We sell packing-line equipment to farm packhouses and small food plants, and they keep asking for something to stack full crates at the end of the line. I'd like us to offer a floor-standing palletizing robot arm with its own crate gripper. Think 25 kg class, 1,740 mm reach, 300 a year. It lifts 20 kg crates, 600 x 400 mm to ISO 3394, which have hand holes in both short ends (at least 100 wide and 30 high, with a rim up to 15 thick). The crates have to stay level all the way.

The hand holes sit anywhere from 300 to 1,200 mm above the floor, with crate centres 1.1 to 1.4 m from the machine's turning axis. Pallets stand on both sides of the line, so it must turn at least 300°, and it should swing a full crate half a turn in 2 s. Crates nest, so I want it to repeat within half a millimetre. It runs two shifts in season, in dusty sheds. If power or air fails, the arm must not drop and the crate must not come off.

The floor plate has to fit a 700 mm square, and the whole machine must stay under 400 kg, because our fitters bring it in by fork truck. Some customers will fit their own tools, so the tool face must be ISO 9409-1-63-4-M6. They have air at 6 bar on 6 mm tube. The control cabinet is a separate job and stands beside the machine. Paint the arm in our orange.

**Design reasoning**

**What a full crate at full reach asks for**

The tool face carries more than the crate. With 20 kg of crate, about 8 kg of gripper and 0.6 kg of rotary air distributor, I size for 28.6 kg. The worst static case is the arm stretched level. The worst dynamic case is a brake dropping while the turret swings at that reach.

**Keeping crates level without a motor**

A six-axis arm could hold the crate level with a wrist motor. The tool face sits 140 mm ahead of the wrist pivot, so that motor would hold 28.6 x 9.81 x 0.14 = 39 N m standing still. That is the whole rating of the drive I use to turn the tool, so it would have to be bigger. Even a drive of that size weighs 3.3 kg and adds 46 N m at the shoulder.

Two parallelograms do the job with no drive. A 690 mm rear link runs beside the 690 mm lower arm, from an anchor on the turret to a bell crank at the elbow. A 765 mm front link runs beside the 765 mm forearm to a horn on the wrist. Neither parallelogram may come within 20° of flat, where the links lose their lever. That limits the shoulder to 80° forward and the forearm to 14° above level. At the other ends, 32° back and 109° below level, the links are still 48° and 36° from flat.

**Where the elbow motor goes**

A motor at the shoulder with a push rod would keep weight off the arm. At the elbow, motor and reducer weigh about 14 kg, which costs the shoulder 14 x 9.81 x 0.69 = 95 N m. I accept that, because a third rod would bring two more pivots and their flex.

With the elbow open to 153°, shoulder and wrist pivot are 1,415 mm apart. Adding 185 mm from turning axis to shoulder and 140 mm at the wrist gives 1,740 mm.

**Why it stands on a pedestal**

The hooks hang 382 mm below the wrist pivot. With the arm on the floor, a hand hole 1,200 mm up and 1.1 m out would need the forearm 37° above level. On a 600 mm pedestal the forearm stays about 12° below level there. The lowest row needs it about 75° below.

The pedestal is welded from S235: 75 x 75 x 4 tube, a 600 mm square foot and a top plate faced after welding. The weight resists tipping with only 355 x 9.81 x 0.3 = 1,045 N m, against a shoulder peak of 3,060, so the foot is held by eight M16 floor anchors.

**Four drives against their loads**

- **Turret:** I estimate 190 kg m² at full reach. Half a turn in 2 s at 145°/s needs 3.3 rad/s², or about 630 N m. A 2 kW servo (9.55 N m) through 120 turns at 85% gives 974.
- **Shoulder:** the tool load takes 28.6 x 9.81 x 1.415 = 397 N m, and with the arm's own weight I estimate 980. The same motor drives a wider cycloidal reducer, rated 1,225. Its 16 N m brake holds 16 x 152 = 2,430 N m.
- **Elbow:** tool load and wrist take (28.6 + 8) x 9.81 x 0.765 = 275 N m, plus the forearm. A 1.3 kW servo and reducer give 500, and the 225 left would carry 60 kg at the forearm's middle. The brake holds 16 x 120 = 1,920 N m.
- **Tool:** a 400 W servo and a 50:1 strain wave unit give 39 N m, only to turn the crate.

The reducers' own main bearings carry the links. Fifteen M12 screws hold each of the two large carriers by friction: 15 x 55 kN x 0.15 x 0.052 m = 6,400 N m, twice the shoulder's peak. The passive pivots have shimmed pairs of taper roller bearings, so play can be taken out.

**Castings at 300 a year**

The housings are hollow and carry bosses on several sides, so sand casting with cores suits them. Die-casting tools would not pay back at this volume. The process asks for draft, even walls and 3 mm of stock on machined faces.

Base, turret, anchor and bell crank are grey iron. The lower arm and links are ductile iron, because they take bending and shock. The arm's box, 83 x 132 with 8 mm walls, sees about 32 MPa at the shoulder's peak torque, across the 46 mm hole where the harness enters. Tripled at the hole's edge, that is 96, against a fatigue strength of some 180. Forearm and wrist are A356-T6, since their mass hangs furthest out. The forearm's 80 x 104 box sees about 17 MPa at the elbow's peak, against some 60. Covers and brackets are laser-cut sheet, and pins and shafts are turned.

**Getting leads past a solid turning axis**

The turret motor stands on the axis and drives its reducer through the centre. A hollow reducer would let the leads through, but the motor would have to move aside and gain a gear stage. Instead the leads lie flat in a 26 x 20 sleeve, looped round the reducer's post. The loop's bend rolls half as far as the turret turns, on a tray inside a fence. Its 66 mm radius is eight times the thickest lead.

The harness then leaves by a turret window, climbs inside the lower arm and arches round the elbow. The distributor passes air to the gripper and switch signals back, so nothing winds up there.

**Holding the crate when the air fails**

Clamping alone would rely on friction, so each finger has a hook that enters the hand hole. Its lip stands behind the rim, 18 mm past the pad, which clears a 15 mm rim. At 80 wide and 16 high, the hook fits a hole of 100 x 30. The pads stand 580 mm apart when shut, so they still press with 10 mm of each stroke left on a 600 mm crate. Open, the hooks are 638 apart.

Two 25 mm cylinders pull shut with 245 N each at 6 bar. A rocker and two links tie the fingers together, so both cylinders resist a push on either: 490 N, against an estimated 390 N when the turret brake drops at full reach. But the robot may still lift at 4.5 bar, where they hold only 368 N. Pilot-operated check valves trap that air, even if supply fails, so a push squeezes it. When the fingers give 2 mm, its 40 mm column shrinks to 38 and goes from 5.5 bar absolute to 5.5 x 40 / 38 = 5.8. That is 4.8 bar on the gauge, and holds 490 x 4.8 / 6 = 392 N. A sudden push may move them twice as far, and the lips still stand behind the rim. As 392 against an estimated 390 is no margin, the lips must bear the push too: one alone would see 390 x 16 / (80 x 3² / 6) = 52 MPa, and 304 stainless yields at some 200.

**Stops that spare the castings**

Shoulder and elbow meet polyurethane sleeves on hardened pins. The turret has no room for a sleeve, so it has a bare 20 mm pin of soft S355 that bends and is replaced.

**Building and servicing it**

The base goes on the pedestal, then the loop's guides, reducer and turret. Lower arm, forearm, bell crank and links, and wrist follow. The harness is pulled in once the arm is up, before the gripper goes on, and both loop clips are reached through the cable box, so it can be changed with the arm standing. Turret, shoulder and elbow reducers and all six passive pivots have grease ports behind seals. The encoder battery sits behind its own panel.

For transport, eight sleeves on side brackets are meant for fork pockets, whose openings have to suit the fitters' forks. Along the forks, the two brackets of each side stand only 120 mm apart. If the weight sits 60 mm off their middle, one of them carries that side's whole load. So the centre of gravity with the arm folded has to be worked out first, and then pockets, brackets and screws.

**The brief, point by point**

- **Reach 1,740 mm:** met.
- **25 kg class, 20 kg crate:** met on torque, with 28.6 kg at the tool face. The shoulder works at 80% of its rating when stretched out.
- **Level crates:** met as drawn, by equal opposite sides; 0.1 mm of error in the front link tilts the crate by 0.1 / 86 rad, or 0.07°, at worst. The flange is checked at assembly.
- **Hand holes 300 to 1,200 mm up, 1.1 to 1.4 m out:** met at all four corners, with the shoulder 2 to 68° forward and the elbow at 72 to 111°.
- **Turn of 300°:** met, 330°.
- **Half turn in 2 s:** met by calculation, on an estimated inertia.
- **Repeat within 0.5 mm:** to be tested. One arc minute of play at the turret is already 0.5 mm at full reach. At the farthest crate, 1.4 m out, it is 0.5 x 1.4 / 1.74 = 0.4 mm, or 0.2 to either side of the middle. Weight takes up the play of shoulder and elbow.
- **Two shifts, dust:** reducers and pivots are sealed. The gripper's guides would run open, so their carriages have end and bottom seals. The cable room would have a 4 mm gap under the turret, so a rubber lip, glued in a ring under the turret, rubs on the base and closes it. The room's drains and the hole for the grease tubes still open below the base. Life is to be tested.
- **Power or air loss:** brakes, check valves and lips hold by calculation; to be tested with a full crate.
- **Floor plate within 700 mm:** met, 600. The transport bolts reach 678 across while fitted.
- **Under 400 kg:** 355 estimated, to be weighed.
- **Brought in by fork truck:** missed until the fork pockets are worked out.
- **Tool face, 6 mm air, orange:** face and air met, with four M6 on a 63 mm circle, a 40 mm recess, a 6 mm pin hole and push-in fittings. The orange is only a stand-in: which shade is yours?

Two weak spots remain. Each finger needs about 60 mm of free space beyond the crate's end to open, so crates can't stand end to end on a pallet without that gap. Two then take 2 x 600 + 60 = 1,260 mm: may they overhang a 1,200 mm pallet by 30 mm at each end? And a full-speed crash of about 610 J bends the turret pin some 24 mm at 25 kN, or 9° of turn. The turret has already run 1.5° past its range by then, and at one end the cable loop has reserve for only 10° in all, so the harness must be inspected after such a crash.

One point isn't yet solved in the model that follows, and it holds up its release:

- fork pockets

design.py (build123d, millimetres) builds the pieces and their assembly, and ends with product, the parts list, where each made piece names the folder of its shop programs. Part 1 of 5:

FILE: design.py
"""Four-axis palletizing robot with two levelling parallelograms, on its pedestal, with a crate gripper.

Every link keeps the turret's x (along the joint axes, 0 in the plane of J1 and J4); its y runs along the link from its pivot.
"""
import functools
import math
from collections import defaultdict, namedtuple

from build123d import *


# ---------------------------------------------------------------- axes and pose
PEDESTAL_H = 600
SHOULDER = (185, 450)  # J2: forward of J1, above the mounting face
ARM_L, FOREARM_L = 690, 765
TOOL_Y, TOOL_Z = 140, -115  # the flange, from the wrist pivot
REAR_THROW = (-280, 50)  # short side of the rear parallelogram
FRONT_THROW = (197, 138)  # short side of the front parallelogram
YAW, ARM_LEAN, FOREARM_DIP = 18, 24.7, 12.5
J1_RANGE, J2_RANGE, J3_RANGE, J4_RANGE = (-165, 165), (-32, 80), (30, 153), (-360, 360)  # J2 forward of upright; J3 between the two arms
ELEVATION_RANGE = (-109, 14)  # the forearm above level, J3 - 90 - J2: as far as the front parallelogram goes

# ---------------------------------------------------------------- shop sizes
DRAFT, STOCK, LEAD_IN = 1.2, 3, 0.8
EDGE_BREAK = 0.3  # open cut edges are chamfered by so much, tumbled or brushed; it is not drawn
DOWEL_GRIP, CUP_GRIP = 0.02, 0.03  # interference on the diameter
PITCH = {3: 0.5, 4: 0.7, 5: 0.8, 6: 1, 8: 1.25, 10: 1.5, 12: 1.75, 16: 2}
CLEAR = {3: 3.4, 4: 4.5, 5: 5.5, 6: 6.6, 8: 9, 10: 11, 12: 13.5, 16: 17.5}
CAP_HEAD = {3: (5.5, 2.5), 4: (7, 3), 5: (8.5, 4), 6: (10, 5), 8: (13, 6), 10: (16, 8), 12: (18, 10), 16: (24, 14)}  # ISO 4762: head, key
SUNK_HEAD = 2.24  # ISO 10642: head over thread

Motor = namedtuple("Motor", "side length flange spigot spigot_h pcd screw shaft reach key cap cap_h end_screw eye", defaults=[False])
MAIN_MOTOR = Motor(130, 194, 13, 110, 5, 145, 8, 22, 47, 6, 76, 44, 6)
ELBOW_MOTOR = MAIN_MOTOR._replace(length=165, spigot_h=3, eye=True)
WRIST_MOTOR = Motor(60, 135, 7, 50, 3, 70, 5, 14, 30, 5, 56, 28, 5)
Bolting = namedtuple("Bolting", "pcd groups count step dowel cored")  # a carrier's screws in groups, and its dowel, by their angles from the grease outlet; the cored room behind its wall
MAIN_BOLTING = Bolting(104, (60, 180, 300), 5, 21.5, 120, 84)  # at 55 kN a screw, friction holds 6400 N m: five times J2's rated torque
ELBOW_BOLTING = Bolting(84, (90, 270), 4, 45, 180, 100)
Reducer = namedtuple("Reducer", "flange body bore carrier front seat disc rear pcd screw carrier_screw bolting throw ratio")
MAIN_REDUCER = Reducer(208, 166, 148, 124, 25, 39, 12, 64, 188, 8, 12, MAIN_BOLTING, 38, 121)  # lengths from the carrier's face
SHOULDER_REDUCER = MAIN_REDUCER._replace(disc=14, rear=68, ratio=153)
ELBOW_REDUCER = Reducer(165, 134, 124, 108, 21, 33, 9, 53, 152, 6, 12, ELBOW_BOLTING, 32, 121)
RING_PINS = 40
CASE_SCREWS, HEAD_SLOT_W = 16, 20
CARRIER_PILOT, CARRIER_PILOT_H, CARRIER_RING = 56, 5, 59
MOTOR_WALL, CARRIER_WALL, GEAR_ROOM = 33, 15, 18  # motor face and screw seat from the carrier; room behind the reducer
CARRIER_DOWEL, CARRIER_DOWEL_R, CARRIER_WASHER_T = 10, 46, 2.5  # the grease leaves the carrier on its dowel's circle
CARRIER_DOWEL_SHANK, CARRIER_DOWEL_H = 8, 8  # a diamond pin: the pilot centres the carrier, and the pin only clocks it
OUTLET_D, OUTLET_Z, OUTLET_RING = 5.5, -8, 7
J1_OUTLET, J2_OUTLET, J3_OUTLET = (-115, 172), (-160, 103), (-115, 91)  # a grease outlet's angle on its drive, and its mouth from the axis
MOTOR_FACE_D, SPIGOT_PLAY = 170, 0.05
INPUT_D, INPUT_SEAL_W, PINION_W = 40, 8, 8
J1_Z, J2_X, J3_X = 206, 75, 13  # the carriers' faces
WAVE_FLANGE, WAVE_FLANGE_T, WAVE_SPIGOT, WAVE_SPIGOT_H, WAVE_PCD, WAVE_SCREWS = 107, 12, 67, 5, 96, 8  # strain wave unit, size 25
WAVE_L, WAVE_HUB, WAVE_HUB_SEAT, WAVE_HUB_PCD, WAVE_GENERATOR_Z = 44, 58, 58.03, 42, 12
WAVE_RING, WAVE_INPUT_D, WAVE_SEAL_W = 69, 26, 7  # an O-ring under the case and a lip seal on the generator's hub close J4's grease chamber
FLANGE_D, FLANGE_T, FLANGE_PCD, FLANGE_RECESS, FLANGE_RECESS_H, FLANGE_DOWEL = 80, 24, 63, 40, 6, 6  # ISO 9409-1-63-4-M6
FLANGE_SCREW_ROOM, FLANGE_SCREW_SEAT = 14, 14
ZERO_PIN, ZERO_PIN_Z = 4, 18  # J4 is at zero when a pin passes through the strap into the flange's rim
SWIVEL_H, SWIVEL_RING, SWIVEL_RING_Z, SWIVEL_OUTLET, SWIVEL_INLETS = 30, 100, (8, 28), (33, 10), (212, 238)  # rotary distributor for air and signals under the flange
SWIVEL_SOCKET_ANGLE, SENSOR_THREAD, SENSOR_THREAD_L, SENSOR_PLUG = 264, 8, 7, (17, 18)  # M8 connectors to IEC 61076-2-104; the plug's height and reach

# ---------------------------------------------------------------- passive pivots: two taper roller bearings, a lip seal and a cap
Pivot = namedtuple("Pivot", "bore outside width cone cup collar seal length boss pcd cap_screw cap_t end_screw washer washer_t")
EYE = Pivot(15, 35, 11.75, 11, 10, 20, 32, 50, 54, 45, 4, 4, 6, 21, 3)  # bearings 30202 to ISO 355
HUB = Pivot(30, 55, 17, 17, 13, 35, 52, 62, 86, 70, 5, 5, 10, 38, 4)  # bearings 32006 to ISO 355
SEAL_W, BEARING_Z, CAP_SPIGOT, CAP_SCREWS, PIVOT_GAP, BOSS_RUN_OUT = 7, 9, 5, 6, 3, 4
CONE_PLAY, SHIM_T = 0.02, 0.5  # the cones slide on their journal, so that the shim pack which sets the preload can be changed
SPACER_GROOVE, SPACER_HOLE = (6, 1), 3  # grease runs round a spacer and through it, however it is turned
STUB_FLANGE, STUB_FLANGE_T, STUB_PCD, STUB_PILOT, STUB_PILOT_H, STUB_SCREWS = 80, 14, 60, 40, 4, 6
STUB_FACE_D, STUB_SCREW_ROOM, STUB_SCREW_SEAT = 90, 14, 5.5
LINK_T, LINK_W, LINK_EYE_R = 18, 34, 21
REAR_LINK_X, FRONT_LINK_X = 203, 110  # their left faces
REAR_LINK_CRANK, LINK_KNEE = 36, 82
FRONT_LINK_CRANK = 14

# ---------------------------------------------------------------- end stops: a pin meets a cast lug just past each end of a range
STOP_D, STOP_OVERRUN = 25, 1.5
Buffer = namedtuple("Buffer", "d height depth face")  # a polyurethane sleeve on a hardened pin, the pin's depth in its seat, and the face round it
BUFFER, SHORT_BUFFER, LONG_BUFFER = Buffer(56, 35, 55, 70), Buffer(48, 22, 48, 50), Buffer(56, 85, 55, 70)
WAIST_PIN_D, WAIST_PIN_R, WAIST_PIN_Z, WAIST_PIN_H, WAIST_PIN_DEPTH = 20, 149, 196, 55, 55  # J1's pin is bare and soft: in a crash it bends before the castings crack, and is then replaced
WAIST_PIN_GROOVE, WAIST_PIN_GROOVE_Z, WAIST_PIN_FACE_D, WAIST_BOSS = (9, 2), -42, 28, (-32, 32, 112, 186)
J1_LUG_R, J1_LUG_H, J1_RIB_R = 143, 32, 178
J2_BUFFER_R, J2_BUFFER_ANGLE, J2_BUFFER_X, J2_LUG_R, J2_LUG_X = 138, 265, 115, 147, (118, 150)
J3_BUFFER, J3_BUFFER_X, STOP_BOSS_R = (194, 7), 94, 32  # folded, it meets the lower arm's front; raised, a pad under the bell crank's front arm
CRANK_PAD_SIZE, CRANK_PAD_X = (40, 12), (146, 184)
HORN_BUFFER_X, HORN_BOSS_R = 70, 22  # with the forearm lowered, this one meets the eye of the wrist's horn
J3_OPEN_R, J3_OPEN_ANGLE, J3_OPEN_X, J3_LUG_R, J3_LUG_X = 120, -5, 72, 130, (78, 112)

# ---------------------------------------------------------------- pedestal and base
PEDESTAL_W, PEDESTAL_PLATE, PEDESTAL_T, TUBE, TUBE_WALL = 440, 20, 18, 75, 4  # the top plate is faced after welding; the base's bolts end inside the legs
LOCATOR_D, LOCATOR_SHANK, LOCATOR_H = 12, 10, 12  # one round and one diamond pin
DRAIN_D, DRAIN_MOUTH, BASE_DRAIN_PCD = 6.6, 14, 270
FOOT_W, FOOT_T, FOOT_ANCHOR, FOOT_ANCHOR_HOLE = 600, 15, 265, 18
BASE_R, BASE_WALL, BASE_PARTING, BASE_RELIEF, BASE_FLOOR, POST_R = 175, 9, 28, 4, 24, 94
BASE_H = J1_Z - MAIN_REDUCER.seat
BASE_BOLT, BASE_FOOT_R, BASE_FOOT_H, BASE_BOLT_SEAT, BASE_DOWEL = 160, 38, 40, 24, 128
BASE_BOLT_ROOM, FOOT_EARTH = 40, (198, -160, 20)
BOX_Y, BOX_W, BOX_H, BOX_Z, BOX_R = -285, 320, 140, 84, 15
BOX_OPENING = (286, 104)
BOX_ROWS = [(BOX_Y - STOCK, 160, 15), (-255, 159, 16), (-200, 150, 24), (-165, 136, 26), (-120, 126, 28), (-60, 124, 28)]  # y, half width, top radius
PLATE_T, GASKET_T, GASKET_SET, PANEL_T = 4, 2, 1.6, 2  # the gaskets are squeezed by a fifth
PLATE_SCREWS = [(x, z) for x in (-150, -59, 59, 150) for z in (-61, 61)]
HOOD_X, HOOD_HOLES, HOOD_CUTOUT = (-29.5, 29.5), (32, 83), (35, 60)  # size 10B bulkhead housings
IO_AT, IO_HOLES, IO_CUTOUT = (107, 41), 25, 24
AIR_AT, BULKHEAD_D = [(-94, -16), (-108, -36), (-80, -36)], 14  # grease in, grease out, air
EARTH_AT = [(-137, 41), (-137, -2)]
BLANK_AT, BLANK_SIZE, BLANK_HOLES, BLANK_WINDOW = (-90, 15), (56, 41), 44, (30, 26)
BATTERY_AT, BATTERY_SIZE, BATTERY_HOLES, BATTERY_WINDOW = (106, -14), (81, 73), (67, 60), (68, 49)
BOARD_SIZE, BOARD_HOLES, BOARD_T, STANDOFF_L = (64, 45), [(-27, -17.5), (27, -17.5), (-27, -4), (27, -4)], 1.6, 12
TRANSPORT_X, TRANSPORT_Y, TRANSPORT_W, TRANSPORT_T, TRANSPORT_Z = 193, 60, 45, 20, (10, 168)
TRANSPORT_SCREW_Z, SLEEVE_Z, SLEEVE_D, SLEEVE_BORE, SLEEVE_L = (24, 48), (80, 143), 30, 18, 110
ZERO_SIZE, ZERO_HOLES, ZERO_T = (24, 12), 15, 2
BOARD_PLUG, BOARD_CELL_Y, HOLDER_PEGS = (0, -16), 11, [(-23.25, 6), (23.25, -6)]  # for an AA cell holder
FLOOR_BOSS_R, FLOOR_BOSS_Z, BASE_CLIP_ANGLE, BASE_EARTH_ANGLE = 149, 26, -50, -104
CHAMBER_FLOOR, GREASE_X, POST_HOLE_Z, POST_HOLE_D = 10, 55, 45, 16
BASE_ZERO_Y, BOX_BLEND = -186, 8

# ---------------------------------------------------------------- the harness's loop round J1
# Its leads lie flat. The lower run rolls out on a tray, inside a fence; where the upper run passes over the fixed end, a shelf carries it.
LOOP_W, LOOP_T, LOOP_R, LOOP_BEND_R = 26, 20, 122, 66
LOOP_RESERVE = 5  # degrees of the upper run that are left at the end of J1's range
TRAY_T, TRAY_R, TRAY_ANGLES, TRAY_SCREW_ANGLES = 2, (107, 159), (50, 246), (60, 148, 236)
FENCE_R, FENCE_H, FENCE_ANGLES = 136, 100, (68, 244)
SHELF_T, SHELF_R, SHELF_ANGLES, SHELF_SCREW_R, SHELF_SCREW_ANGLES = 4, (108, 133), (-62, 36), 116, (-50, 25)
SHELF_RAMP, SHELF_RAMP_L, SHELF_BEND_R, SHELF_LUG = 30, 16, 6, (20, 14)  # both ends are bent down; its cast lugs' width and height

# ---------------------------------------------------------------- turret
SKIRT_R, SKIRT_Z, TURRET_WALL, POCKET_R = 177, 171, 9, 87
WAIST_SEAL_R, WAIST_SEAL_T, WAIST_SEAL_PRESS = (167, 175), 1.8, 0.3  # glued under the skirt; its lip reaches so much further than the gap above the base
# z, half widths to the left and right, y of the rear, the widest line and the front, fullness of the front
TURRET_ROWS = [(176, 175, 175, -175, 0, 175, 2), (250, 146, 146, -147, 3, 172, 2.1), (300, 127, 128, -127, 14, 188, 2.3), (355, 109, 111, -90, 34, 222, 2.5),
               (420, 79, 88, -20, 68, 268, 3), (470, 60, 79, 30, 90, 278, 3.4), (505, 50, 76, 55, 100, 262, 3.4)]
TURRET_BACK = [(-230, 234), (-50, 298, 0), (18, 334, 70), (66, 400, 150), (104, 540), (-230, 540)]  # what is open behind the two legs
TURRET_NOTCH = [(-30, 239, 24), (30, 239, 24), (52, 310), (-52, 310)]
BARREL_R, BARREL_X, BARREL_MOUTH_R = 104, (-56, 82), 92
EYE_BOLT_AT, EYE_PAD_Z, EYE_FACE_D = [(-107, -26), (107, -26)], 327, 40
WINDOW_AT, WINDOW_TURN, WINDOW_R, WINDOW_HOOD_R = (136, -42, 236), 15, 26, 39
WINDOW_SCREWS = [(-22, -26), (-22, 26), (32.5, 0)]  # outward, up
ANCHOR_X, ANCHOR_T, ANCHOR_FACE_D, ANCHOR_SCREW_FACE_D = 150, 26, 104, 22
ANCHOR_PAD, ANCHOR_PARTING = (2, 79, 270, 344), 175  # y and z of the turret's pad
ANCHOR_SCREW, ANCHOR_SCREW_STEP, ANCHOR_SCREW_Z = 12, 25, (295, 330)  # class 12.9: friction holds the rear link's pull, and the pins only locate
ANCHOR_SCREW_Y = [sum(ANCHOR_PAD[:2]) / 2 + i * ANCHOR_SCREW_STEP for i in (-1, 0, 1)]
ANCHOR_SCREWS = [(y, z) for z in ANCHOR_SCREW_Z for y in ANCHOR_SCREW_Y]
ANCHOR_DOWELS = [(y, sum(ANCHOR_SCREW_Z) / 2) for y in ANCHOR_SCREW_Y[::2]]  # between the outer screws
ANCHOR_DOWEL_HOLES = (CARRIER_DOWEL, 8)  # for a diamond pin like the carriers', and a round one
SIDE_BLOCK_X, SIDE_BLOCK_Y, SIDE_BLOCK_Z = (-186, 204), 42, (187, 247)
HARNESS_SCREWS, HARNESS_CLIP, HARNESS_SLOPE, HARNESS_BRACKET_T = [(SIDE_BLOCK_Y, 204), (SIDE_BLOCK_Y, 230)], (-2, 284), 36, 4
TIE_X, TIE_Y, TIE_Z, TIE_HOLES = 59, -180, (182, 252), (195, 239)
TURRET_ZERO, BARREL_ZERO, BARREL_PAD_ANGLE = (-183, 180), (66, 107), 26  # a second, bare pad lies so far behind the top
ZERO_PAD_HOLE, ZERO_PAD_HOLE_Z = 3, 13
WAIST_CLIP_Z, WAIST_CLIP_ANGLE, WAIST_CLIP_FACE_D = 189, 55, 22  # its screw hangs over the open ring room, and J1 turns it to the cable box's opening
CARRIER_FACE_D = 196
J1_OUTLET_PLUG, J1_OUTLET_STEP = 12, 48  # J1's long outlet is drilled in two sizes
J2_CASE_ROOM = (109, 84)  # radius and floor of the recess in which the J2 reducer's case turns

# ---------------------------------------------------------------- lower arm
ARM_PARTING, ARM_WALL, ARM_EDGE = 132, 8, 7
# along, left face, right face, front, rear
ARM_ROWS = [(-12, 120, 164, -97, 97), (14, 120, 168, -100, 100), (50, 120, 199, -90, 90), (105, 121, 205, -75, 75), (175, 123, 206, -67, 67), (370, 123, 206, -66, 66),
            (412, 113, 204, -66, 66), (470, 104, 176, -66, 66), (570, 100, 161, -70, 70), (660, 94, 145, -77, 77), (696, 92, 136, -78, 78)]
ARM_HUB_R, ARM_HUB_X, ARM_HEAD_R, ARM_HEAD_X = 106, 171, 85, (87, 138)
ARM_POCKETS = [([(118, -6), (222, -4), (128, 44)], 141), ([(114, -54), (205, -46), (118, -20)], 141), ([(104, 56), (180, 48), (180, 58), (96, 70)], 141),
               ([(500, 48), (598, 16), (612, 60), (500, 57)], 126), ([(488, -56), (612, -60), (598, -22), (488, -47)], 126)]  # corners, floor
ARM_COVER_X, ARM_COVER_Y, ARM_COVER_SIZE, ARM_WINDOWS = 208, 262, (250, 96), (205, 319)
ARM_COVER_SCREWS = [(y, z) for y in (-114, 0, 114) for z in (-39, 39)]
CONDUIT_X, CONDUIT_Y, CONDUIT_HOLES, CONDUIT_BORE, CONDUIT_PAD_D = 102, 388, 44, 40, 78
ARM_INLET, GROMMET_HOLE = (170, 250), 46
ARM_ZERO_Y = 112
HEAD_ZERO, ELBOW_ZERO, J3_ZERO = (105, 107), (85, 107, -40), 90  # x, radius and angle of J3's two marks; they meet with the forearm level on the upright arm

# ---------------------------------------------------------------- forearm
FOREARM_PARTING, FOREARM_WALL = 60, 8
FOREARM_ROWS = [(60, -20, 70, 8, 138), (135, -20, 70, 14, 137), (265, -12, 68, 27, 131), (455, -9, 66, 15, 112), (595, -9, 66, -5, 71), (700, 50, 116, -28, 47), (765, 56, 113, -37, 37)]
TOWER_X, ELBOW_R, ELBOW_X, ELBOW_BORE_R = (-24, 74), 94, (-29, 80), 86
COVER_EDGE = ((-157, 33), (-97, 152))  # the slanted rear face, from its lower to its upper edge
COVER_SIZE, COVER_HOLES, COVER_OPENING = (98, 134), (80, 106), (66, 100)
TOWER_INLET, FOREARM_OUTLET = (-76, 103), (470, 62)
ELBOW_BRACKET_Z, ELBOW_BRACKET_SCREWS, ELBOW_CLIP, ELBOW_BRACKET_T = 75, [(-100, 52), (-100, 37)], (-147, -92), 6
VALVE_BOX_X, VALVE_BOX_Y, VALVE_BOX_Z, VALVE_BOX_SIZE, VALVE_BOX_T, LID_H = -30, 166, 146, (236, 200, 134), 1.5, 14
VALVE_BOX_SCREWS, VALVE_BOX_INLET, VALVE_BOX_INLET_D = [(x, y) for x in (-4, 54) for y in (100, 232)], (25, 166), 24
VALVE_AT, TERMINAL_AT, BOX_OUTLET, LID_SCREW_Y = (-60, 10), (-20, -65), (-37, 78), (-60, 60)  # from the middle of the box
VALVE_PAD_X, BOX_OUTLET_D, TIP_CORED_D = (-14, 66), 24, 38
FOREARM_CLIP, FOREARM_CLIP_SLOPE = (-11, 562, 60), 20  # on a cast pad

# ---------------------------------------------------------------- bell crank and wrist
CRANK_PARTING = 178
CUP_R, CUP_BORE_R, CUP_TOP, CUP_FLOOR, CUP_FACE_D, WRIST_EAR_X, WRIST_EAR_BACK = 57, 48, 40, 22, 82, 36, -6
WRIST_WEB_X, WRIST_BLEND = (-2, 34), 5  # the front link pulls beside the web between ear and cup, so that is thick, and its roots and the horn's are blended
STRAP_X, STRAP_T, STRAP_SCREW_Y = -60, 2, (-8, 8)  # the strap keeps the distributor's ring from turning
WRIST_CLIP_SLOPE, CONDUIT_LOOP, HOSE_LOOP = 55, (-3, 27), (19, 0)  # the clips' loops from the wrist's pivot, across and along their slope

# ---------------------------------------------------------------- harness: what each sleeve, and the clips and grommets that grip it, measure
HARNESS_D, CONDUIT_D, HOSE_D, TOWER_GROMMET_BORE = 30, 22, 14, 38  # two leads come back out beside the harness at the elbow
Clip = namedtuple("Clip", "bore band width reach")  # a P-clip: its screw lies so far beside the loop
HARNESS_P_CLIP, SMALL_CLIP, TUBE_CLIP = Clip(HARNESS_D, 2.5, 16, 27), Clip(CONDUIT_D, 1.5, 12, 18), Clip(HOSE_D, 1.5, 12, 15)
LOOP_CLIP = Clip(LOOP_T, 2, 16, FLOOR_BOSS_R - LOOP_R)

# ---------------------------------------------------------------- gripper, for 600 x 400 crates to ISO 3394
# It stands shut: the pads are 580 apart, so they press on the crate with 10 of each stroke left. Open, the hooks are 638 apart.
BEAM_SIZE, BEAM_T = (680, 150), 12
BEAM_WINDOWS = [(92, 70, 70, 20), (302, 48, 44, 14)]  # from the middle, length, width, corner
CHEEK_L, CHEEK_H, CHEEK_T, CHEEK_Y = 450, 46, 10, 67
CHEEK_SCREW_X, CHEEK_TIP_SCREW_X = (30, 85, 158), (195, 215)  # from the middle, right out to the rails
CHEEK_HOLES = [(0, 21, 28), (59, 19, 24), (112, 14, 18), (141, 12, 14), (172, 9, 9)]  # from the middle, below the beam, diameter
RAIL_X, RAIL_Y, RAIL_L, RAIL_PITCH, GUIDE_H, CARRIAGE_X, CARRIAGE_HOLES = 280, 40, 120, 40, 16, 256, (25, 25)  # size 15 miniature guide
CARRIAGE_L, CARRIAGE_THREAD = 58.8, 4  # its long carriage
CARRIER_X, CARRIER_T, LUG_X, LUG_W = (236, 312), 12.5, (278, 290), 30
FINGER_X, FINGER_T, FINGER_H = 301, 12, 198
FINGER_SEAT, FINGER_SCREW_Y = (12.4, 2), (-68, -54, -22, 0, 22, 54, 68)  # the finger's milled root is screwed into a groove of this width and depth
PAD_SIZE, PAD_T, CRATE_L = (140, 18), 5, 600
HOOK_T, HOOK_BEND_R, TONGUE_W, LIP_GAP, LIP_H = 3, 4, 80, 18, 16  # the tongue enters the crate's hand hole, and its lip stands behind the grip
HOOK_ROOT = (-FINGER_T / 2, 8)  # it ends at the finger's face, behind the pad's
CYLINDER_X, CYLINDER_Z, STROKE, ROD_END, MOUNT_T, MOUNT_W, MOUNT_SCREW_Y = 200, -54, 50, 50, 12, 58, (-22, 22)  # ISO 6432, bore 25
COUPLING_D, COUPLING_L, COUPLING_SOCKET, COUPLING_STUD, ROD_NUT_T = 24, 30, 9, 19.5, 5  # a floating coupling keeps side loads off the rod
ROCKER_R, ROCKER_W, ROCKER_HUB, ROCKER_T, MOUNT_NOTCH = 52, 13, 26, 4, (30, 19)  # a rocker and two links tie the fingers together
ROCKER_SHUT, PIN_ACCESS_D = 112, 14  # shut, the rocker leaves the flange's screws free; the fingers' pins go in through the beam
FINGER_PIN, FINGER_LINK_W, FINGER_LINK_EYE, FINGER_LINK_T = (246, -14), 12, 16, 3
PIN_D, PIN_L, PIN_THREAD, BUSH_D, BUSH_L = 7, 5.1, 7, 9, 5  # shoulder screws DIN 923 M5 in plain bushes, which stand proud of the sheet and set the end play
PILOT_H = BEAM_T + 5


# ================================================================ places
def right(x=0, y=0, z=0):
    return Location((x, y, z), (0, 90, 0))


def left(x=0, y=0, z=0):
    return Location((x, y, z), (0, -90, 0))


def rear(x=0, y=0, z=0):
    return Location((x, y, z), (90, 0, 0))


def down(x=0, y=0, z=0):
    return Location((x, y, z), (180, 0, 0))


def polar(r, degrees):
    return r * math.cos(math.radians(degrees)), r * math.sin(math.radians(degrees))


def circle_of(face, pcd, count, first=0):
    return [face * Pos(*polar(pcd / 2, first + 360 * k / count)) for k in range(count)]


def grid_of(face, across, along):
    return [face * Pos(i * across / 2, j * along / 2) for i in (-1, 1) for j in (-1, 1)]


def lifted(places, by):
    return [place * Pos(0, 0, by) for place in places]


def zero_holes(face):
    return [face * Pos(side * ZERO_HOLES / 2, 0) for side in (-1, 1)]


def on_rim(x, r, angle, y=0):
    """A place on a boss that lies along x; its z points outward, its y along the boss."""
    return Pos(x, y) * Rot(angle - 90, 0, 0) * Pos(0, 0, r) * Rot(0, 0, 90)


def carrier_of(drive, outlet):
    """A reducer's carrier, turned so that its x points to the grease outlet."""
    return drive * Rot(0, 0, outlet[0])


def carrier_threads(reducer):
    """Their mouths, in the carrier."""
    b = reducer.bolting
    return [down(*polar(b.pcd / 2, group + (k - (b.count - 1) / 2) * b.step)) for group in b.groups for k in range(b.count)]


def carrier_screws(drive, reducer, outlet):
    """Their seats, on the motor's side of the wall."""
    return lifted([carrier_of(drive, outlet) * mouth for mouth in carrier_threads(reducer)], CARRIER_WALL)


def carrier_dowel(reducer):
    """Its place on the carrier's face; x points away from the pilot."""
    return Rot(0, 0, reducer.bolting.dowel) * Pos(CARRIER_DOWEL_R, 0)


def outlet_port(drive, outlet):
    return carrier_of(drive, outlet) * right(outlet[1], 0, OUTLET_Z)


def grease_port(pivot, p, angle, rise=0):
    """The grease plug's seat, halfway along a pivot's boss."""
    return Pos((pivot * Pos(0, 0, p.length / 2)).position) * Rot(angle - 90, 0, 0) * Pos(0, 0, p.boss / 2 + rise)


def lug_lead(d, r):
    """The angle by which a lug's face stands off the middle of its pin at the end of the range."""
    return STOP_OVERRUN + math.degrees(math.asin(d / 2 / r))


def clip_for(loop, clip):
    """The place of a clip whose loop lies over the place given, about its y."""
    return loop * Pos(-clip.reach, 0)


ANCHOR = (SHOULDER[0] + REAR_THROW[0], SHOULDER[1] + REAR_THROW[1])
CRANK_X = ARM_HEAD_X[1] + STUB_FLANGE_T + PIVOT_GAP
TIP_X = WRIST_EAR_X + STUB_FLANGE_T + PIVOT_GAP
WAVE_Z = TOOL_Z + FLANGE_T + WAVE_L

# A drive's place: on the carrier's face, z away from the motor, y toward the motor's plugs.
J1_DRIVE = down(0, 0, J1_Z)  # in the turret
J2_DRIVE = right(J2_X, *SHOULDER) * Rot(0, 0, -90)  # in the turret
J3_DRIVE = right(J3_X) * Rot(0, 0, 180)  # in the forearm
J4_DRIVE = down(0, TOOL_Y, WAVE_Z) * Rot(0, 0, 90)  # in the wrist
J2_CASE, J3_CASE = right(J2_X), right(J3_X, ARM_L)  # in the lower arm

# A pivot's place: on the boss's open face, z into the boss.
ANCHOR_PIVOT = left(REAR_LINK_X - PIVOT_GAP, *ANCHOR)
CRANK_REAR_PIVOT = right(REAR_LINK_X + LINK_T + PIVOT_GAP, *REAR_THROW)
CRANK_FRONT_PIVOT = right(FRONT_LINK_X + LINK_T + PIVOT_GAP, *FRONT_THROW)
CRANK_PIVOT, TIP_PIVOT = right(CRANK_X), right(TIP_X, FOREARM_L)
HORN_PIVOT = left(FRONT_LINK_X - PIVOT_GAP, *FRONT_THROW)
ANCHOR_PORT, CRANK_REAR_PORT = grease_port(ANCHOR_PIVOT, EYE, 180, 5), grease_port(CRANK_REAR_PIVOT, EYE, 195, 5)
CRANK_FRONT_PORT, CRANK_PORT = grease_port(CRANK_FRONT_PIVOT, EYE, 35), grease_port(CRANK_PIVOT, HUB, 300)
HORN_PORT, TIP_PORT = grease_port(HORN_PIVOT, EYE, 60), grease_port(TIP_PIVOT, HUB, 70)

BOX_FACE = rear(0, BOX_Y, BOX_Z)
BASE_BOLTS = [(i * BASE_BOLT, j * BASE_BOLT) for i in (-1, 1) for j in (-1, 1)]
BASE_DRAINS = [polar(BASE_DRAIN_PCD / 2, turn + side * 12) for turn in (0, 180) for side in (-1, 1)]
CHAMBER_Z = J1_Z - MAIN_REDUCER.rear - GEAR_ROOM
GREASE_PORTS = [down(side * GREASE_X, 0, CHAMBER_Z - CHAMBER_FLOOR) for side in (-1, 1)]  # inlet and drain
BASE_CLIP, BASE_EARTH, *TRAY_SCREWS = (Rot(0, 0, angle + 180) * Pos(-FLOOR_BOSS_R, 0, FLOOR_BOSS_Z) for angle in (BASE_CLIP_ANGLE, BASE_EARTH_ANGLE, *TRAY_SCREW_ANGLES))
LOOP_Z = FLOOR_BOSS_Z + TRAY_T + LOOP_T / 2  # the middle of the lower run
SHELF_Z = LOOP_Z + 2 * LOOP_BEND_R - LOOP_T / 2 - SHELF_T  # its underside
SHELF_SCREWS = [Rot(0, 0, angle) * Pos(SHELF_SCREW_R, 0, SHELF_Z) for angle in SHELF_SCREW_ANGLES]
FOOT_EARTHS = [right(*FOOT_EARTH), left(-FOOT_EARTH[0], *FOOT_EARTH[1:])]
BASE_DOWELS = [(-BASE_DOWEL, BASE_DOWEL), (BASE_DOWEL, -BASE_DOWEL)]
TRANSPORT_FACES = [Rot(0, 0, turn) * Pos(TRANSPORT_X, y) * Rot(90, 90, 0) for turn in (0, 180) for y in (-TRANSPORT_Y, TRANSPORT_Y)]
RIGHT_WINDOW = Pos(*WINDOW_AT) * Rot(0, 0, WINDOW_TURN) * rear()
LEFT_WINDOW = Pos(-WINDOW_AT[0], *WINDOW_AT[1:]) * Rot(0, 0, -WINDOW_TURN) * rear() * Rot(0, 0, 180)
BASE_ZERO_FACE, TURRET_ZERO_FACE = Pos(0, BASE_ZERO_Y, BASE_H), rear(0, *TURRET_ZERO)
BARREL_ZERO_FACE = Pos(BARREL_ZERO[0], SHOULDER[0], SHOULDER[1] + BARREL_ZERO[1]) * Rot(0, 0, 90)
ARM_ZERO_FACE = left(J2_X + MAIN_REDUCER.seat, ARM_ZERO_Y)
ELBOW_ZERO_FACE, HEAD_ZERO_FACE = on_rim(*ELBOW_ZERO), on_rim(*HEAD_ZERO, ELBOW_ZERO[2] + J3_ZERO - 180, ARM_L)
ANCHOR_DIAMOND = Plane((ANCHOR_X, *ANCHOR_DOWELS[0]), x_dir=Vector(0, *ANCHOR_DOWELS[1]) - Vector(0, *ANCHOR_DOWELS[0]), z_dir=(1, 0, 0)).location  # x points to the round pin
SIDE_PLUGS = [left(SIDE_BLOCK_X[0], *at) for at in HARNESS_SCREWS]
WAIST_CLIP = Rot(0, 0, WAIST_CLIP_ANGLE + 180) * down(-FLOOR_BOSS_R, 0, WAIST_CLIP_Z)
ARM_PLUGS = [right(ARM_HUB_X, -38, z) for z in (-54, 54)] + [right(ARM_HEAD_X[1] + STOCK, ARM_L + 30, z) for z in (-43, 43)]  # grease inlets and drains
J2_BUFFER = tuple(a + b for a, b in zip(SHOULDER, polar(J2_BUFFER_R, J2_BUFFER_ANGLE)))
J3_OPEN = polar(J3_OPEN_R, J3_OPEN_ANGLE)
J1_STOP, J2_STOP = down(0, WAIST_PIN_R, WAIST_PIN_Z), right(J2_BUFFER_X, *J2_BUFFER)  # in the turret
FRONT_ARM_L, FRONT_ARM_ANGLE = math.hypot(*FRONT_THROW), math.degrees(math.atan2(*FRONT_THROW[::-1]))
HORN_BUFFER = tuple(a + b for a, b in zip((FOREARM_L, 0), polar(FRONT_ARM_L, FRONT_ARM_ANGLE - ELEVATION_RANGE[0] + lug_lead(BUFFER.d + EYE.boss, FRONT_ARM_L))))
J3_STOP, J3_OPEN_STOP, HORN_STOP = right(J3_BUFFER_X, *J3_BUFFER), right(J3_OPEN_X, *J3_OPEN), right(HORN_BUFFER_X, *HORN_BUFFER)  # in the forearm
RAISED_BUFFER = Vector(*J3_BUFFER).rotate(Axis.Z, ELEVATION_RANGE[1] + STOP_OVERRUN - FRONT_ARM_ANGLE)  # along and across the bell crank's front arm
WAIST_PIN_SCREW = Pos(0, WAIST_BOSS[3], WAIST_PIN_Z - WAIST_PIN_GROOVE_Z) * Rot(-90, 0, 0)
J1_LUG = 180 - J1_RANGE[1] - lug_lead(WAIST_PIN_D, WAIST_PIN_R)  # half the angle between its faces
J2_LUGS = [(J2_BUFFER_ANGLE - 90 + end + side * lug_lead(BUFFER.d, J2_BUFFER_R), side) for end, side in zip(J2_RANGE, (-1, 1))]
J3_LUG = J3_OPEN_ANGLE + J3_RANGE[1] - 180 + lug_lead(SHORT_BUFFER.d, J3_OPEN_R)
COVER_SLANT = math.degrees(math.atan2(COVER_EDGE[1][1] - COVER_EDGE[0][1], COVER_EDGE[1][0] - COVER_EDGE[0][0]))
COVER_FACE = Pos(sum(TOWER_X) / 2, *((a + b) / 2 for a, b in zip(*COVER_EDGE))) * Rot(COVER_SLANT, 0, 0)
VALVE_BOX_FLOOR = Pos(VALVE_BOX_X, VALVE_BOX_Y, VALVE_BOX_Z)
STRAP_Z = (TOOL_Z - SWIVEL_H + sum(SWIVEL_RING_Z) / 2, WAVE_Z + 12)  # its screws in the distributor's ring, and in the wrist
STRAP_SCREWS = [left(STRAP_X, TOOL_Y + y, STRAP_Z[1]) for y in STRAP_SCREW_Y]
# The conduit crosses the wrist's pivot and is held just past it, in line with the middle of the forearm's swing: it keeps its length, and bends on four diameters or more.
WRIST_CLIPS = [clip_for(left(WRIST_EAR_BACK) * Rot(0, 0, WRIST_CLIP_SLOPE) * Pos(-across, along) * Rot(0, 0, turn), clip)
               for clip, (across, along), turn in ((SMALL_CLIP, CONDUIT_LOOP, 180), (TUBE_CLIP, HOSE_LOOP, 0))]


# ================================================================ features
def outline(corners, r=0, inset=0):
    """A polygon with round corners; a corner (x, y, r) has its own radius. inset moves every side inward."""
    points = [Vector(*c[:2]) for c in corners]
    sense = math.copysign(1, sum(a.cross(b).Z for a, b in zip(points, points[1:] + points[:1])))
    turns = []
    for k, p in enumerate(points):
        a, b = (p - points[k - 1]).normalized(), (points[(k + 1) % len(points)] - p).normalized()
        turn = math.atan2(a.cross(b).Z, a.dot(b))
        inward = Vector(0, 0, sense).cross(a + b).normalized()
        p = p + inward * (inset / math.cos(turn / 2))
        radius = corners[k][2] if len(corners[k]) > 2 else r
        if radius:
            convex = math.copysign(1, turn * sense)
            radius = max(radius - convex * inset, 1)
            leg = radius * abs(math.tan(turn / 2))
            turns.append([p - a * leg, p + inward * (convex * radius * (1 / math.cos(turn / 2) - 1)), p + b * leg])
        else:
            turns.append([p])
    edges = []
    for here, after in zip(turns, turns[1:] + turns[:1]):
        edges += [Edge.make_three_point_arc(*here)] if len(here) == 3 else []
        edges.append(Edge.make_line(here[-1], after[0]))
    return Wire(edges)


def oblong(x0, x1, y0, y1):
    return [(x0, y0), (x1, y0), (x1, y1), (x0, y1)]


def around(centre, width, height):
    return oblong(centre[0] - width / 2, centre[0] + width / 2, centre[1] - height / 2, centre[1] + height / 2)


def slab(corners, low, high, parting, r=0, edge=0, draft=DRAFT, inset=0, on=Plane.YZ):
    """A cast prism, widest at the parting, with its end edges rounded."""
    levels = sorted({low, min(max(parting, low), high), high})
    wires = [on.offset(h).location * outline(corners, r, inset + abs(h - parting) * math.tan(math.radians(draft))) for h in levels]
    solid = Solid.make_loft(wires, ruled=True)
    ends = solid.faces().sort_by(Axis(on.origin, on.z_dir))
    return solid.fillet(edge, ends[0].edges() + ends[-1].edges()) if edge else solid


def revolved(profile):
    return Solid.revolve(Face(Plane.XZ.location * outline(profile)), 360, Axis.Z)


def drum(r, centre, low, high, parting, edge=3):
    """A cast boss along x, widest at the parting."""
    levels = sorted({low, min(max(parting, low), high), high})
    side = [(r - abs(h - parting) * math.tan(math.radians(DRAFT)), h, edge if h in (low, high) else 0) for h in levels]
    return right(0, *centre) * revolved([(0, low), *side, (0, high)])


def blended(rows, count, window):
    """Rows at even steps; straight runs stay straight, and each change of slope is blended over the window."""
    def at(s):
        a, b = next(((a, b) for a, b in zip(rows, rows[1:]) if s <= b[0]), rows[-2:])
        return [u + (v - u) * (s - a[0]) / (b[0] - a[0]) for u, v in zip(a, b)]
    steps = [rows[0][0] + (rows[-1][0] - rows[0][0]) * k / (count - 1) for k in range(count)]
    return [[sum(column) / 9 for column in zip(*(at(s + window * k / 8) for k in range(-4, 5)))] for s in steps]


def section(y, x0, x1, z0, z1, widest, r):
    """A box section across y with round corners, drafted along x from its widest line, if it has one."""
    if widest is None:
        return rear(0, y, 0) * outline(oblong(x0, x1, z0, z1), r)
    (a, r0), (b, r1) = ((abs(x - widest) * math.tan(math.radians(DRAFT)), min(r, abs(x - widest) - 1)) for x in (x0, x1))
    return rear(0, y, 0) * outline([(x0, z0 + a, r0), (widest, z0, 0), (x1, z0 + b, r1), (x1, z1 - b, r1), (widest, z1, 0), (x0, z1 - a, r0)])


def beam(rows, parting, r, count=30):
    """A cast box section lofted along y through rows (y, x0, x1, z0, z1)."""
    return Solid.make_loft([section(*row, parting, r) for row in blended(rows, count, 36)])


class Turned(BasePartObject):
    """A profile (r, z) revolved about z."""

    def __init__(self, profile, mode=Mode.ADD):
        super().__init__(revolved(profile), mode=mode)


class Round(Turned):
    """A rod or ring along z."""

    def __init__(self, d, low, high, bore=0, mode=Mode.ADD):
        super().__init__(oblong(bore / 2, d / 2, low, high), mode)


class Prism(BasePartObject):
    """An outline with round corners, extruded along z."""

    def __init__(self, corners, low, high, r=0, mode=Mode.ADD, inset=0):
        super().__init__(Solid.extrude(Face(Pos(0, 0, low) * outline(corners, r, inset)), (0, 0, high - low)), mode=mode)


class Drilled(Round):
    """A through hole from the face inward."""

    def __init__(self, d, depth):
        super().__init__(d, -depth, 1, mode=Mode.SUBTRACT)


class Blind(Turned):
    """A drilled or reamed hole that ends in the drill's point."""

    def __init__(self, d, depth):
        super().__init__([(0, 1), (d / 2, 1), (d / 2, -depth), (0, -depth - 0.3 * d)], Mode.SUBTRACT)


class Tapped(Turned):
    """A blind metric thread, drilled three pitches deeper, or as deep as given."""

    def __init__(self, d, depth, drilled=None):
        core, drilled = round(d - PITCH[d] + 0.001, 1), drilled or depth + 3 * PITCH[d]
        super().__init__([(0, 1), (d / 2, 1), (d / 2, -depth), (core / 2, -depth), (core / 2, -drilled), (0, -drilled - 0.3 * core)], Mode.SUBTRACT)


class Sunk(Turned):
    """A clearance hole, countersunk for an ISO 10642 head."""

    def __init__(self, d, depth):
        top, r = SUNK_HEAD * d / 2, CLEAR[d] / 2
        super().__init__([(0, 1), (top + 1, 1), (r, r - top), (r, -depth), (0, -depth)], Mode.SUBTRACT)


class Seat(Turned):
    """A bored seat with a lead-in chamfer, from the face inward."""

    def __init__(self, d, depth):
        r = d / 2
        super().__init__([(0, 1), (r + LEAD_IN + 1, 1), (r, -LEAD_IN), (r, -depth), (0, -depth)], Mode.SUBTRACT)


class Faced(Round):
    """The stock that a cutter takes off a round face."""

    def __init__(self, d, height=STOCK + 1):
        super().__init__(d, 0, height, mode=Mode.SUBTRACT)


class Drain(Turned):
    """A drain hole through a wall, widened at both mouths; on the mill it takes a clamping screw, with its head sunk."""

    def __init__(self, wall, above=STOCK + 1):
        r, big = DRAIN_D / 2, DRAIN_MOUTH / 2
        cone = 0.6 * (big - r)
        super().__init__([(0, above), (big, above), (big, -5), (r, -5 - cone), (r, 5 + cone - wall), (big, 5 - wall), (big, -wall - above), (0, -wall - above)], Mode.SUBTRACT)


class ArcSlot(BasePartObject):
    """A milled slot with round ends, on an arc about z."""

    def __init__(self, r, first, last, width, low, high):
        with BuildSketch(mode=Mode.PRIVATE) as slot:
            SlotArc(Edge.make_three_point_arc(*(polar(r, angle) for angle in (first, (first + last) / 2, last))), width)
        super().__init__(Solid.extrude(Pos(0, 0, low) * slot.face(), (0, 0, high - low)), mode=Mode.SUBTRACT)


def head_slots(b):
    """Where the carrier screws' heads reach past the motor's spigot, each group lies in a slot, from angle to angle; the lands between them centre the motor."""
    half = (b.count - 1) * b.step / 2
    return [(group - half, group + half) for group in b.groups if b.pcd + HEAD_SLOT_W > MAIN_MOTOR.spigot]


def machine_motor_seat(drive, reducer, outlet):
    """Spigot and threads for a 130 mm motor, and the wall that the reducer's carrier is screwed and pinned to, with the grease outlet."""
    m, b, face, carrier = MAIN_MOTOR, reducer.bolting, drive * down(0, 0, -MOTOR_WALL), carrier_of(drive, outlet)
    with Locations(face):
        Faced(MOTOR_FACE_D)
        Seat(m.spigot + SPIGOT_PLAY, MOTOR_WALL - CARRIER_WALL)
    with Locations(carrier):
        for first, last in head_slots(b):
            ArcSlot(b.pcd / 2, first, last, HEAD_SLOT_W, -MOTOR_WALL - 1, -CARRIER_WALL)
    with Locations(drive * down(0, 0, -CARRIER_WALL)):
        Seat(CARRIER_PILOT, CARRIER_WALL + STOCK + 1)
    with Locations(*circle_of(face, m.pcd, 4, 45)):
        Tapped(m.screw, 15)
    with Locations(*carrier_screws(drive, reducer, outlet)):
        Drilled(CLEAR[reducer.carrier_screw], CARRIER_WALL + STOCK + 1)
    with Locations(carrier * carrier_dowel(reducer) * down(0, 0, -CARRIER_WALL)):
        Drilled(CARRIER_DOWEL_SHANK - DOWEL_GRIP, CARRIER_WALL + STOCK + 1)
    with Locations(carrier * Pos(CARRIER_DOWEL_R, 0)):
        Drilled(OUTLET_D, -OUTLET_Z)
    with Locations(outlet_port(drive, outlet)):
        Tapped(8, 13, outlet[1] - CARRIER_DOWEL_R + 4)


def machine_case_seat(drive, reducer):
    """Spigot bore and threads for a reducer's case."""
    face = drive * down(0, 0, reducer.seat)
    with Locations(face):
        Seat(reducer.body + SPIGOT_PLAY, reducer.rear - reducer.seat + 2)
    with Locations(*circle_of(face, reducer.pcd, CASE_SCREWS, 11.25)):
        Tapped(reducer.screw, 2 * reducer.screw + 3)


def cup_inset(p):
    """A cup's front face from its cone's back."""
    return p.width - p.cup

def machine_boss(pivot, p, port):
    """Both faces of a pivot's boss, its seal and bearing seats, the cap's threads and the grease port."""
    cap_face = pivot * Pos(0, 0, p.length)
    with Locations(pivot * down(), cap_face):
        Faced(p.boss + BOSS_RUN_OUT, 10)
    with Locations(cap_face):
        Seat(p.outside - CUP_GRIP, p.length - BEARING_Z - cup_inset(p))
    with Locations(pivot * down()):
        Seat(p.seal, BEARING_Z + cup_inset(p) + 1)
    with Locations(*circle_of(cap_face, p.pcd, CAP_SCREWS, 30)):
        Tapped(p.cap_screw, 2 * p.cap_screw + 1)
    with Locations(port):
        Drilled(8, 18)


def machine_stop_seat(face, buffer):
    with Locations(face):
        Faced(buffer.face, buffer.height)
        Blind(STOP_D - DOWEL_GRIP, buffer.depth + 1)


def stop_lug(angle, side, root, tip, low, high, parting):
    """A lug on a hub along x. Its face lies on the radius at this angle, and its back slopes away to the side given."""
    return Rot(angle, 0, 0) * slab([(root - 8, 0, 0), (tip, 0, 3), (tip - 2, side * 16, 8), (math.sqrt(root ** 2 - 56 ** 2), side * 56, 0)], low, high, parting)


def machine_stub_seat(face):
    with Locations(face):
        Faced(STUB_FACE_D, STUB_FLANGE_T)
        Seat(STUB_PILOT, STUB_PILOT_H + 1)
    with Locations(*circle_of(face, STUB_PCD, STUB_SCREWS)):
        Tapped(8, 17)


def cast_boss(pivot, p, parting):
    """A pivot's boss as cast, with stock on both faces."""
    a, b = pivot.position, (pivot * Pos(0, 0, p.length)).position
    low, high = min(a.X, b.X) - STOCK, max(a.X, b.X) + STOCK
    return drum(p.boss / 2 + 0.6, (a.Y, a.Z), low, high, min(max(parting, low), high), 2)


# ================================================================ base
def cable_box(rows, z0, z1, low_r):
    wires = []
    for y, half, r in blended(rows, 12, 40):
        top = half - (z1 - BASE_PARTING) * math.tan(math.radians(DRAFT))
        wires.append(rear(0, y, 0) * outline([(-half, z0, low_r), (half, z0, low_r), (top, z1, r), (-top, z1, r)]))
    return Solid.make_loft(wires)


@functools.cache
def base_skin():
    taper = math.tan(math.radians(DRAFT))
    top, lobe = BASE_H + STOCK, BASE_BOLT * math.sqrt(2) + BASE_FOOT_R
    with BuildPart() as skin:
        Turned([(0, BASE_RELIEF), (BASE_R - (BASE_PARTING - BASE_RELIEF) * taper, BASE_RELIEF, 3), (BASE_R, BASE_PARTING), (BASE_R - (top - BASE_PARTING) * taper, top), (0, top)])
        add(cable_box(BOX_ROWS, BOX_Z - BOX_H / 2, BOX_Z + BOX_H / 2, BOX_R - 1))
        fillet(skin.edges(Select.NEW), BOX_BLEND)
        with PolarLocations(0, 4, 45):
            add(slab([(140, -66, 6), (lobe, -30, 32), (lobe, 30, 32), (140, 66, 6)], -STOCK, BASE_FOOT_H, BASE_PARTING, edge=3, on=Plane.XY))
        with PolarLocations(0, 2):
            for y in (-TRANSPORT_Y, TRANSPORT_Y):
                add(slab(oblong(140, TRANSPORT_X + STOCK, y - 23, y + 23), 10, 64, BASE_PARTING, 4, on=Plane.XY))
        add(slab(oblong(-17, 17, BASE_ZERO_Y - 13, -166), 140, top, BASE_PARTING, 6, on=Plane.XY))
    return skin.part


@functools.cache
def base_rooms():
    """The ring-shaped harness room with the cable box, the room under the post, and the grease chamber."""
    r, top, wall = MAIN_REDUCER, BASE_H + STOCK + 1, BASE_R - BASE_WALL
    ceiling = CHAMBER_Z - CHAMBER_FLOOR
    with BuildPart() as harness:
        add(cable_box([(y, half - BASE_WALL, r - 6) for y, half, r in [(BOX_Y + 20, 159, 16), *BOX_ROWS[2:5], (-104, 124, 28)]], BASE_FLOOR + 1, BOX_Z + BOX_H / 2 - BASE_WALL, 8))
        Turned([(0, BASE_H - J1_LUG_H), (J1_RIB_R, BASE_H - J1_LUG_H, 4), (J1_RIB_R, top), (0, top)], Mode.SUBTRACT)  # the rib that carries the stop's lug across the box's mouth
        Turned([(POST_R, BASE_FLOOR, 8), (wall, BASE_FLOOR, 8), (wall - 3, top), (r.flange / 2 + 1, top), (r.flange / 2 + 1, BASE_H - 26, 4), (POST_R, BASE_H - 42, 8)])
        with Locations(BOX_FACE):
            Prism(around((0, 0), *BOX_OPENING), -26, STOCK + 1, 8)
        with Locations(BASE_CLIP, BASE_EARTH, *TRAY_SCREWS):
            Turned([(0, -16), (13, -16), (10, 0), (0, 0)], Mode.SUBTRACT)
        with Locations(*SHELF_SCREWS):
            Prism(oblong(POST_R - SHELF_SCREW_R, SHELF_LUG[0] / 2 - 2, -SHELF_LUG[0] / 2, SHELF_LUG[0] / 2), -SHELF_LUG[1], 0, 6, Mode.SUBTRACT)
        faces = [polar(r, -90 + side * J1_LUG) for r, side in ((wall + 4, -1), (J1_LUG_R, -1), (J1_LUG_R, 1), (wall + 4, 1))]
        add(slab([*faces, (20, -wall - 40), (-20, -wall - 40)], BASE_H - J1_LUG_H, top + 8, BASE_H - J1_LUG_H, 4, 3, 0, on=Plane.XY), mode=Mode.SUBTRACT)  # the lug that the J1 stop meets
    under = revolved([(0, BASE_RELIEF - 1), (POST_R - BASE_WALL, BASE_RELIEF - 1), (POST_R - BASE_WALL - 2, ceiling, 8), (0, ceiling)])
    chamber = revolved([(0, CHAMBER_Z), (r.body / 2 - 4, CHAMBER_Z, 5), (r.body / 2 - 3, top), (0, top)])
    return harness.part, under, chamber


def make_base():
    with BuildPart() as base:
        add(base_skin())
        add(base_rooms(), mode=Mode.SUBTRACT)
        with Locations(down(), Pos(0, 0, BASE_H), BOX_FACE):
            Faced(700)
        machine_case_seat(J1_DRIVE, MAIN_REDUCER)
        with Locations(*[(x, y, BASE_BOLT_SEAT) for x, y in BASE_BOLTS]):
            Faced(BASE_BOLT_ROOM, BASE_FOOT_H)
            Drilled(18, BASE_BOLT_SEAT)
        with Locations(*[(x, y, BASE_FLOOR) for x, y in BASE_DRAINS]):
            Drain(BASE_FLOOR - BASE_RELIEF)
        with Locations(*FOOT_EARTHS):
            Faced(60)
        with Locations(*FOOT_EARTHS, BASE_CLIP, BASE_EARTH, *TRAY_SCREWS):
            Tapped(6, 12)
        with Locations(*SHELF_SCREWS):
            Drilled(4, SHELF_LUG[1])
        with Locations(*[down(x, y) for x, y in BASE_DOWELS]):
            Blind(LOCATOR_D, LOCATOR_H + 3)
            Seat(LOCATOR_D, 2)
        with Locations(*[BOX_FACE * Pos(*at) for at in PLATE_SCREWS]):
            Tapped(5, 11)
        for face in TRANSPORT_FACES:
            with Locations(face):
                Prism(oblong(-30, 30, 5, 70), 0, STOCK + 1, mode=Mode.SUBTRACT)
            with Locations(*[face * Pos(0, z) for z in TRANSPORT_SCREW_Z]):
                Tapped(10, 18)
        with Locations(*zero_holes(BASE_ZERO_FACE)):
            Tapped(3, 8)
        with Locations(*GREASE_PORTS):
            Drilled(6, CHAMBER_FLOOR)
        with Locations(rear(0, -POST_R, POST_HOLE_Z)):
            Drilled(POST_HOLE_D, BASE_WALL + 3)  # the way for the grease tubes
    return base.part


# ================================================================ turret
def egg(z, to_left, to_right, back, widest, front, full):
    points = []
    for k in range(28):
        c, s = polar(1, 360 * k / 28)
        power = 2 / full if k < 14 else 1
        x = (to_right if c > 0 else to_left) * math.copysign(round(abs(c), 9) ** power, c)
        y = widest + (front - widest if s > 0 else widest - back) * math.copysign(round(abs(s), 9) ** power, s)
        points.append((x, y, z))
    return Wire([Edge.make_spline(points, periodic=True, parameters=list(range(29)))])


def window_recess(window, grown=0):
    """The flat recess behind a harness window; x of the window points outward."""
    up = math.copysign(1, (window * Pos(0, 1)).position.Z - window.position.Z)
    corners = [(-32, -36 * up, 6), (90, -39 * up), (90, 43 * up), (-32, 40 * up, 12)]
    return window * Solid.extrude(Face(Pos(0, 0, -grown) * outline(corners, inset=-grown)), (0, 0, 150))


def turret_notch(grown=0):
    return slab(TURRET_NOTCH, 60, 230, 60, draft=0, inset=-grown, on=Plane.XZ)


def plug_recess(grown=0):
    """Room for the shoulder motor's power plug."""
    return slab(oblong(SHOULDER[0] - 62, SHOULDER[0] + 26, 308, 385), -150, -44 + grown, -44, 14, draft=-DRAFT, inset=-grown)


@functools.cache
def turret_skin():
    with BuildPart() as skin:
        add(Solid.make_loft([egg(*row) for row in blended(TURRET_ROWS, 12, 50)]))
        add(slab(TURRET_BACK, -200, 200, 0, draft=-DRAFT), mode=Mode.SUBTRACT)
        fillet(skin.edges(Select.NEW), 6)
        Turned([(0, SKIRT_Z - STOCK), (SKIRT_R, SKIRT_Z - STOCK), (SKIRT_R, SKIRT_Z + 8, 4), (SKIRT_R - 16, SKIRT_Z + 22), (0, SKIRT_Z + 22)])
        add(drum(BARREL_R, SHOULDER, *BARREL_X, 0, 5))
        y, z, r = *J2_BUFFER, STOP_BOSS_R
        add(slab([(y - 100, z - r, 8), (y + r, z - r, r - 1), (y + r, z + r, 8), (y - 100, z + r, 8)], -20, J2_BUFFER_X - 7, 0, edge=4))  # the J2 stop's boss and its rib
        add(drum(r - 3, J2_BUFFER, 90, J2_BUFFER_X + STOCK, 90))
        add(slab(oblong(WAIST_BOSS[2] + 30, WAIST_BOSS[3], SKIRT_Z + 12, WAIST_PIN_Z + WAIST_PIN_DEPTH + 17), *WAIST_BOSS[:2], 0, 6, 5, 0))  # the J1 stop's boss
        add(drum(J2_CASE_ROOM[0], SHOULDER, J2_CASE_ROOM[1], 180, 180, 3), mode=Mode.SUBTRACT)
        add(slab([(-78, 258), (22, 258), (22, EYE_PAD_Z + STOCK + 2), (-50, EYE_PAD_Z + STOCK + 2), (-55, 288, 30)], -129, 129, 0, 7, 6))
        for window in (LEFT_WINDOW, RIGHT_WINDOW):
            with Locations(window):
                Prism([(-60, -WINDOW_HOOD_R, 0), (WINDOW_HOOD_R, -WINDOW_HOOD_R), (WINDOW_HOOD_R, WINDOW_HOOD_R), (-60, WINDOW_HOOD_R, 0)], -85, 2, WINDOW_HOOD_R - 1)
            add(window_recess(window), mode=Mode.SUBTRACT)
        add(slab(oblong(SIDE_BLOCK_Y - 23, SIDE_BLOCK_Y + 23, *SIDE_BLOCK_Z), SIDE_BLOCK_X[0], SIDE_BLOCK_X[1] + STOCK, 0, 9, 2))
        add(slab(oblong(*ANCHOR_PAD), 60, ANCHOR_X + STOCK, 60, 10, 2))
        with Locations(rear(TIE_X, TIE_Y)):
            Prism(oblong(-10, 10, *TIE_Z), -55, 0, 3)
        with Locations(TURRET_ZERO_FACE):
            Prism(oblong(-16, 16, -7, 20), -25, 0, 4)
        with Locations(BARREL_ZERO_FACE):
            Prism(around((0, 0), 32, 20), -12, 0, 3)
        with Locations(Pos(0, *SHOULDER) * on_rim(BARREL_ZERO[0], BARREL_R + 1, 90 + BARREL_PAD_ANGLE)):
            Prism(around((0, 0), 24, 18), -10, 0, 3)
    return skin.part
